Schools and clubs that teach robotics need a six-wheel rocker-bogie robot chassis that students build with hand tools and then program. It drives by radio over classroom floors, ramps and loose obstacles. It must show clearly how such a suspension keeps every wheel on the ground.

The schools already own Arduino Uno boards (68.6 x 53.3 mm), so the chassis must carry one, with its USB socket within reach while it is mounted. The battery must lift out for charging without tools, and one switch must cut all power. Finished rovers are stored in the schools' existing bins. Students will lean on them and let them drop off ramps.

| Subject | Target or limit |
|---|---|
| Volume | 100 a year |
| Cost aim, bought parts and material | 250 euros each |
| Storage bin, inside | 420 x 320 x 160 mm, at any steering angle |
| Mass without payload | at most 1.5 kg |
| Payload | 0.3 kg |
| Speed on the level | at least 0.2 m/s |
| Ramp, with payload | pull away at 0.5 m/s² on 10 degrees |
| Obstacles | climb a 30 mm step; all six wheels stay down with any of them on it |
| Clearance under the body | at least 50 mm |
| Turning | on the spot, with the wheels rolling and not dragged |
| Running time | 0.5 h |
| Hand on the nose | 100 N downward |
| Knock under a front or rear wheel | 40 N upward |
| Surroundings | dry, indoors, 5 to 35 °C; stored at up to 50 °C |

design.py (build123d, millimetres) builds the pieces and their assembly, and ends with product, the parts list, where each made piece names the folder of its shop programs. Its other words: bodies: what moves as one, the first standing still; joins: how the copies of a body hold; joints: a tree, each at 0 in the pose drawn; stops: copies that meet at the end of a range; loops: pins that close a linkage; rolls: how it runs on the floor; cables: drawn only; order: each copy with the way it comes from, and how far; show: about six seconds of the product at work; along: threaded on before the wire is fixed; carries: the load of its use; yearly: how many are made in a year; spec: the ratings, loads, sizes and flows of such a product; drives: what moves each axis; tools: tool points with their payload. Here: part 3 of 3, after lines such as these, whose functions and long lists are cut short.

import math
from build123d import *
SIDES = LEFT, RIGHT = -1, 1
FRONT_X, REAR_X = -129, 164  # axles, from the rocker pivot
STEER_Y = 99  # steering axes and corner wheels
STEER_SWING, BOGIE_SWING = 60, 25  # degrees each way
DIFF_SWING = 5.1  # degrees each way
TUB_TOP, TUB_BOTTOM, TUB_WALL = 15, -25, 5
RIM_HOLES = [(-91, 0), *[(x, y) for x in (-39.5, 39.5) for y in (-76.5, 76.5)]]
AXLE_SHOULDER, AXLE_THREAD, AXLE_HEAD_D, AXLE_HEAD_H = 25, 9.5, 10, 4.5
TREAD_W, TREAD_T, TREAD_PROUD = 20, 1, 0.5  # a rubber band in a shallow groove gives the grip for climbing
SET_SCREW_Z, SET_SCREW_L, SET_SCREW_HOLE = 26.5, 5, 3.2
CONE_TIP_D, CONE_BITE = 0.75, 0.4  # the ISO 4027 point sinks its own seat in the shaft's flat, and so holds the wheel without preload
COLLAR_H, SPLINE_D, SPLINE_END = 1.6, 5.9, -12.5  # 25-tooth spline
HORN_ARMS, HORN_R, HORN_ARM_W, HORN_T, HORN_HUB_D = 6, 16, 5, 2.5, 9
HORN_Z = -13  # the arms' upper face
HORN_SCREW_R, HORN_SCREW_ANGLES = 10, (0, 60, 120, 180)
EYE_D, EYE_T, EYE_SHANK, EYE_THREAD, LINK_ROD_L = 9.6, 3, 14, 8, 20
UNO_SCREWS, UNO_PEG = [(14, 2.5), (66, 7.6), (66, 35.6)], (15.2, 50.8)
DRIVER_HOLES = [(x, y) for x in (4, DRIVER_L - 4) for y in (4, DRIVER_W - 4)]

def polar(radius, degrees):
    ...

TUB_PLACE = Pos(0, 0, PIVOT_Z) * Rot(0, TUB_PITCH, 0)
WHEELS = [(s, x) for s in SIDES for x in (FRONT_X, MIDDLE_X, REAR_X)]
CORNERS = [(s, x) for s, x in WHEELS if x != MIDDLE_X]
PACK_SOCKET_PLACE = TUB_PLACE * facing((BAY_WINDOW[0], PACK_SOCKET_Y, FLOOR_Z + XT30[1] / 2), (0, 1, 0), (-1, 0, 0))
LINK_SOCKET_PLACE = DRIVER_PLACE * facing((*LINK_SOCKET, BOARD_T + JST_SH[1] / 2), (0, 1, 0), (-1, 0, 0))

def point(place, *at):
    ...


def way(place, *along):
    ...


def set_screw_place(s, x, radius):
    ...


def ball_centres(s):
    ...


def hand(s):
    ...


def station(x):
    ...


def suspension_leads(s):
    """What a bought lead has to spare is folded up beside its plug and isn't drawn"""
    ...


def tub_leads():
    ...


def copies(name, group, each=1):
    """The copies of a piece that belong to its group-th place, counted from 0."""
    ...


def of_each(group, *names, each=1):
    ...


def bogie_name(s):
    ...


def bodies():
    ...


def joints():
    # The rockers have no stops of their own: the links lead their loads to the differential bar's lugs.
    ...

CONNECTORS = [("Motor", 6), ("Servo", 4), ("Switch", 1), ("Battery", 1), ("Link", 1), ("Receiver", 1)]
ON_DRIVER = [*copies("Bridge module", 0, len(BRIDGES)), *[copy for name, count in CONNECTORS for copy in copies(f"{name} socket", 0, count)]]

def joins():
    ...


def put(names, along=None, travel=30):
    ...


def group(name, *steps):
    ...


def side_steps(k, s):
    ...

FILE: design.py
def order():
    # Every screw and nut in a metal thread gets a medium threadlocker that is safe for plastics, which no join names
    # Each lead keeps its plug: it is laid into the open grooves and clips, and the plug passes the bogie's tunnel and slot and the tub's floor.
    # Each wheel is pressed on until the shaft stops in its bore, with the shaft's inner end backed up; its set screw is turned in four fifths of a turn past first touch.
    up, down = way(TUB_PLACE, 0, 0, 1), way(TUB_PLACE, 0, 0, -1)
    steps = [put("Tub-1"), put([f"Pivot insert-{n}" for n in (3, 4, 5)], down, 10), put(["Switch housing-1", "Switch rocker-1"], up, 40),
             group("differential", put("Differential bar-1"), put("Flanged bush-5", up, 15), put("Flanged bush-6", down, 10),
                   put("Link insert-2", (0, LEFT, 0), 15), put("Link insert-4", (0, RIGHT, 0), 15)),
             put("@differential", down), put("Differential yoke-1", down), put("Pivot sleeve-3", down), put([f"Pivot screw-{n}" for n in (3, 4, 5)], down),
             group("driver", put("Driver board-1"), put(ON_DRIVER, up, 20)),
             put(["@driver"], up, 45), put("Uno-1", up, 45), put(copies("Board screw", 0, len(UNO_SCREWS + DRIVER_HOLES)), up, 45),
             put("Receiver-1", up)]
    for k, s in enumerate(SIDES):
        steps += side_steps(k, s)
    for w, (s, x) in enumerate(WHEELS):
        radial = way(set_screw_place(s, x, 0), 0, 0, 1)
        steps += [group(f"wheel {w + 1}", put(copies("Wheel", w)), put(copies("Wheel insert", w), radial, 6), {"put": copies("Tread", w), "in_place": "opened"}),
                  put(f"@wheel {w + 1}", (0, s, 0), 35), put(copies("Set screw", w), radial, 8)]
    return [*steps, {"put": copies("Cable tie", 0, 2), "in_place": "tied"}, put("Battery pad-1", up, 40), put("Battery pack-1", up, 40), put("Link plug-1", way(LINK_SOCKET_PLACE, 0, 0, 1), 6),
            group("pack connector", put("Pack socket-1"), put("Pack plug-1", way(PACK_SOCKET_PLACE, 0, 0, 1), 15)), put("@pack connector", up, 40),
            put("Receiver plug-1", up, 40),  # before its taller neighbours
            put(["Uno plug-1", *[copy for name, count in CONNECTORS[:-2] for copy in copies(f"{name} plug", 0, count)]], up, 40)]


def steer(inner, outer):
    """A left-hand curve: the rear wheels turn against the front ones."""
    return {"left front steering": inner, "right front steering": outer, "left rear steering": -inner, "right rear steering": -outer}


def printed(folder, colour):
    return {"folder": folder, "material": "PETG", "finish": f"{colour} plastic"}


def unit(name, material, finish, grams, **more):
    return {"bought": name, "material": material, "finish": finish, "grams": grams, **more}


def black(name):
    return {"bought": name, "finish": "blackened steel"}


def female(d, pitch, start, end):
    return {"male": False, "d": d, "pitch": pitch, "from": list(start), "to": list(end)}


def connector(name, bought, colour, grams):
    return {f"{name} {part}": unit(bought, "PA6", f"{colour} plastic", grams) for part in ("socket", "plug")}


MOTOR = "TT gear motor 1:120, 3-6 V, 80 rpm, 1 A stalled, shaft on both sides, leads strapped to the can"
SERVO = "hobby servo standard 55 g, metal gears, ball bearing, 1 N m at 6 V, 1.4 A stalled, 300 mm lead"
BALL_LINK = "ball link M3, nylon eye with a captive steel ball"
SWITCH = "snap-in rocker switch KCD1, on-off, 10 A"
BLUE, ORANGE, WHITE = "#9ccde6", "#f5bc7d", "#f4f4f0"

product = {
    "name": "Six-wheel rocker-bogie rover",
    "yearly": 100,
    "pieces": {
        "Tub": printed("tub", BLUE),
        "Rocker bar": {"folder": "rocker_bar", "material": "aluminium 6061-T6", "finish": "#85857f anodised aluminium"},
        "Rocker hub": printed("rocker_hub", "#c6dfe8"),
        "Pivot fitting": printed("pivot_fitting", "#addb92"),
        "Left servo holder": printed("left_servo_holder", BLUE),
        "Right servo holder": printed("right_servo_holder", BLUE),
        "Left bogie": printed("left_bogie", ORANGE),
        "Right bogie": printed("right_bogie", ORANGE),
        "Steering bracket A": printed("steering_bracket_a", WHITE),
        "Steering bracket B": printed("steering_bracket_b", WHITE),
        "Wheel": printed("wheel", "#424648"),
        "Differential bar": printed("differential_bar", BLUE),
        "Differential yoke": printed("differential_yoke", BLUE),
        "Bearing spacer": {"folder": "bearing_spacer", "material": "brass C360", "finish": "brass"},
        "Pivot sleeve": {"folder": "pivot_sleeve", "material": "stainless steel 303", "finish": "stainless steel"},
        "Driver board": {"folder": "driver_board", "material": "FR4", "finish": "blue"},
        "Motor gearbox": unit(MOTOR, "ABS", "#f7d63e plastic", 11),
        "Motor can": unit(MOTOR, "zinc steel", "zinc steel", 15.5),
        "Motor cap": unit(MOTOR, "PA6", "#f5f3e4 plastic", 2),
        "Motor shaft": unit(MOTOR, "PA6", "white plastic", 1),
        "Servo case": unit(SERVO, "PA6-GF30", "#3c4042 plastic", 53.8),
        "Servo output": unit(SERVO, "brass", "brass", 1.2, threads=[female(3, 0.5, (0, 0, SPLINE_END), (0, 0, SPLINE_END + 5))]),
        "Servo horn": unit("servo horn, six arms, 25 teeth, aluminium, tapped M2", "aluminium", "#3c4042 anodised aluminium", 3,
                           threads=[female(2, 0.4, (*polar(HORN_SCREW_R, a), HORN_Z), (*polar(HORN_SCREW_R, a), HORN_Z - HORN_T)) for a in range(0, 360, 360 // HORN_ARMS)]),
        "Link eye": unit(BALL_LINK, "PA6", "black plastic", 0.3, threads=[female(3, 0.5, (EYE_SHANK, 0, 0), (EYE_SHANK - EYE_THREAD, 0, 0))]),
        "Link ball": unit(BALL_LINK, "steel", "nickel", 1),
        "Link rod": {"bought": "ROD M3x20"},
        "Link nut": {"bought": "ISO4032 M3"},
        "Rocker axle": unit("shoulder screw 6 x 25, M5, ISO 7379, 12.9", "alloy steel 12.9", "blackened steel", 9.3, threads=[{"male": True, "d": 5, "pitch": 0.8, "from": [0, 0, -2.4], "to": [0, 0, -AXLE_THREAD]}]),
        "Bearing inner ring": {"bought": "BEARING 696"},
        "Bearing outer ring": {"bought": "BEARING 696"},
        "Circlip": unit("bore circlip DIN 472 15 x 1, groove 15.7 x 1.1", "spring steel", "blackened spring steel", 0.57, flexible=True),
        "Flanged bush": unit("flanged plain bush 6 x 8 x 6, flange 12, plastic", "filled pa6 with solid lubricant", "dark grey plastic", 0.28),
        "Axle nut": {"bought": "ISO7040 M5"},
        "Axle shim": unit("shim ring 6 x 12 x 1, steel, DIN 988", "steel strip, cold rolled", "steel", 0.67),
        "Pivot insert": unit("brass heat-set insert M4 x 4, knurl 6.3, for a 5.6 hole", "brass", "brass", 0.5, threads=[female(4, 0.7, (0, 0, 0), (0, 0, -4))]),
        "Servo insert": {"bought": "INSERT M3x6"},
        "Link insert": {"bought": "INSERT M3x10"},
        "Motor insert": {"bought": "INSERT M3x4"},
        "Wheel insert": {"bought": "INSERT M3x4"},
        "Set screw": unit("set screw M3 x 5, cone point, ISO 4027, 45H", "alloy steel 12.9", "blackened steel", 0.2, threads=[{"male": True, "d": 3, "pitch": 0.5, "from": [0, 0, 0], "to": [0, 0, 1.5 - CONE_TIP_D / 2 - SET_SCREW_L]}]),
        "Bar screw": {"bought": "ISO10642 M3x16"},
        "Horn screw": {"bought": "ISO10642 M2x5"},
        "Servo screw": black("ISO7380 M3x8"),
        "Spline screw": black("ISO7380 M3x6"),
        "Link screw": {"bought": "ISO7380 M3x16"},
        "Motor bolt": {"bought": "ISO7380 M3x25"},
        "Motor nut": {"bought": "ISO4032 M3"},
        "Motor screw": {"bought": "ISO7380 M3x22"},
        "Pivot screw": {"bought": "ISO7380 M4x25"},
        "Board screw": {"bought": "TAPPING 2.9x9.5"},
        "Uno": unit("Arduino Uno controller board, 7-12 V, 0.4 W", "FR4", "#d3dadd plastic", 25),
        "Uno plug": unit("pin plug 2.54 mm, 8 pins in 9 places, side entry", "PBT-GF30", "#d3dadd plastic", 1),
        "Bridge module": unit("dual H-bridge motor driver module DRV8835, to 11 V, 2 x 1.2 A (1.5 A peak), 14 pins", "FR4", "dark blue plastic", 1.2),
        "Receiver": unit("2.4 GHz radio receiver, 5 V 0.2 W, PPM output, with failsafe and foam tape", "FR4", "black plastic", 2),
        "Battery pack": unit("lithium-polymer battery pack 3S, 11.1 V 0.6 Ah 15 A, with protection board and thermistor", "lithium cells in PVC sleeve", "#9ccde6 plastic", 48),
        "Battery pad": unit("self-adhesive hook-and-loop pad 25 x 20", "PA6", "black fabric", 0.4),
        "Cable clip": unit("self-adhesive wire clip for two 2 mm leads", "PA6", "#85857f plastic", 0.1),
        "Cable tie": unit("cable tie 2.5 x 100, nylon, 80 N", "pa66", "black plastic", 0.3, flexible=True),
        "Tread": unit("flat rubber band 80 x 20 x 1.1, stretched by a quarter", "rubber NR", "#424648 rubber", 4),
        "Switch housing": unit(SWITCH, "pa66", "black plastic", 3),
        "Switch rocker": unit(SWITCH, "pa66", "black plastic", 1),
        **connector("Motor", "JST PH connector, 2 ways, 2 A, header and plug", "white", 0.15),
        **connector("Servo", "KK 254 connector, 3 ways, 4 A, header and servo plug", "black", 0.4),

        **connector("Receiver", "JST ZH connector, 3 ways, 1 A, header for a 1.6 mm board and plug", "white", 0.1),
        **connector("Switch", "JST VH connector, 2 ways, 10 A, header and plug", "white", 0.7),
        **connector("Battery", "XT30 connector, 2 ways, 15 A, board socket and plug", "yellow", 1),
        **connector("Pack", "XT30 in-line connector, 2 ways, 15 A, socket on a 16 AWG extension lead and the pack's plug", "yellow", 1),
        **connector("Extension", "servo connector, 3 ways, 3 A, socket on a 250 mm extension lead and the servo's plug", "black", 0.5),
        **connector("Link", "JST SH connector, 7 ways, 1 A, side-entry header and plug", "white", 0.1),
    },
    "bodies": bodies(),
    "joins": joins(),
    "joints": joints(),
    "loops": [{"type": "ball", "between": [f"{hand(s)} link", "differential bar"], "at": ball_centres(s)[1], "axis": [0, 1, 0]} for s in SIDES],
    "stops": [*[{"joint": f"{hand(s)} bogie", "at": end, "between": [bogie_name(s), f"Pivot fitting-{k + 1}"]} for k, s in enumerate(SIDES) for end in (-BOGIE_SWING, BOGIE_SWING)],
              *[{"joint": "differential", "at": end, "between": ["Differential bar-1", "Tub-1"]} for end in (-DIFF_SWING, DIFF_SWING)]],
    "drives": [*[{"joint": f"{hand(s)} {station(x)} wheel", "by": of_each(w, "Motor gearbox", "Motor shaft"), "rated": 0.043, "peak": 0.17, "speed": 480} for w, (s, x) in enumerate(WHEELS)],
               *[{"joint": f"{hand(s)} {station(x)} steering", "by": of_each(c, "Servo case", "Servo output"), "rated": 0.3, "peak": 0.9, "speed": 320} for c, (s, x) in enumerate(CORNERS)]],
    "tools": [{"on": "Tub-1", "at": point(TUB_PLACE, 0, 0, TUB_TOP), "payload_kg": 0.3}],
    "rolls": {"along": [-1, 0, 0], "wheels": [[f"{hand(s)} {station(x)} wheel", f"Tread-{w + 1}"] for w, (s, x) in enumerate(WHEELS)]},
    "carries": [{"on": ["Tub-1"], "newtons": 3}],
    # Supply: the 3S pack gives 11.1 V, 15 A, by its XT30 and a 16 AWG extension. It runs through the 10 A fuse and the 10 A main switch (two 16 AWG leads to the 10 A VH plug), which is the stop and cuts every drive.
    # Motor rails: two TPS565208 hold 6 V, 5 A each, for two and for four motors (1 A each stalled), until the pack is empty. Three DRV8835 modules (2 x 1.2 A each) feed the six motors, each by its own twin lead and PH plug (2 A).
    # Servo rails: two TPS565208 give 5.5 V, 5 A each, to the two servos of a side (1.3 A each stalled), each by its own three-wire lead and KK plug; a rear servo's lead is lengthened by an extension.
    # With all ten drives stalled the converters give 36 + 28 W, and at 88 per cent the pack gives 6.8 A, or 8.7 A when it is nearly empty.
    # Logic rail: 5 V, 0.1 A from the board's regulator, for the PCA9685 (four servo signals at 50 Hz), the PCA9635 (twelve bridge inputs at 97 kHz) and the receiver on its three-wire lead and ZH plug (1 A), which mates with no other socket.
    # The seven-wire ribbon gives the Uno 10.8 V at VIN through a 0.5 A resettable fuse and a Schottky diode, so that the Uno's own sockets can't feed the drives or the pack.
    # It also carries I2C, the receiver's pulses, the battery's voltage and the modules' logic supply, which the Uno drops 0.5 s after the last command, or when its watchdog resets it.
    # The servos read their own potentiometers; there are no brakes, encoders or fans.
    "cables": [*suspension_leads(LEFT), *suspension_leads(RIGHT), *tub_leads()],
    "order": order(),
    "show": [{"move": {"roll": 220}, "seconds": 1.2},
             {"move": steer(45, 24), "seconds": 0.6},
             {"move": steer(-24, -45), "seconds": 0.9},
             {"move": steer(0, 0), "seconds": 0.5},
             {"move": {"differential": 3, "left bogie": -22, "right bogie": 9}, "seconds": 0.6},
             {"move": {"differential": -3, "left bogie": 9, "right bogie": -22}, "seconds": 0.9},
             {"move": {"differential": 0, "left bogie": 0, "right bogie": 0}, "seconds": 0.5},
             {"move": {"roll": 0}, "seconds": 1.2}],
    "spec": {"grams": 1300, "volts": 11.1, "run_hours": 0.5, "size": [358, 276, None],  # the mass is an estimate
             # A hand that leans on the nose, and a knock of two and a half times the loaded weight under a front and a rear wheel
             "loads": [{"on": "Tub-1", "newtons": 100, "way": [0, 0, -1], "at": point(TUB_PLACE, *RIM_HOLES[0], TUB_TOP)},
                       *[{"on": f"Wheel-{WHEELS.index((LEFT, x)) + 1}", "newtons": 40, "way": [0, 0, 1], "at": [x, LEFT * STEER_Y, TREAD_T]} for x in (FRONT_X, REAR_X)]]},
}
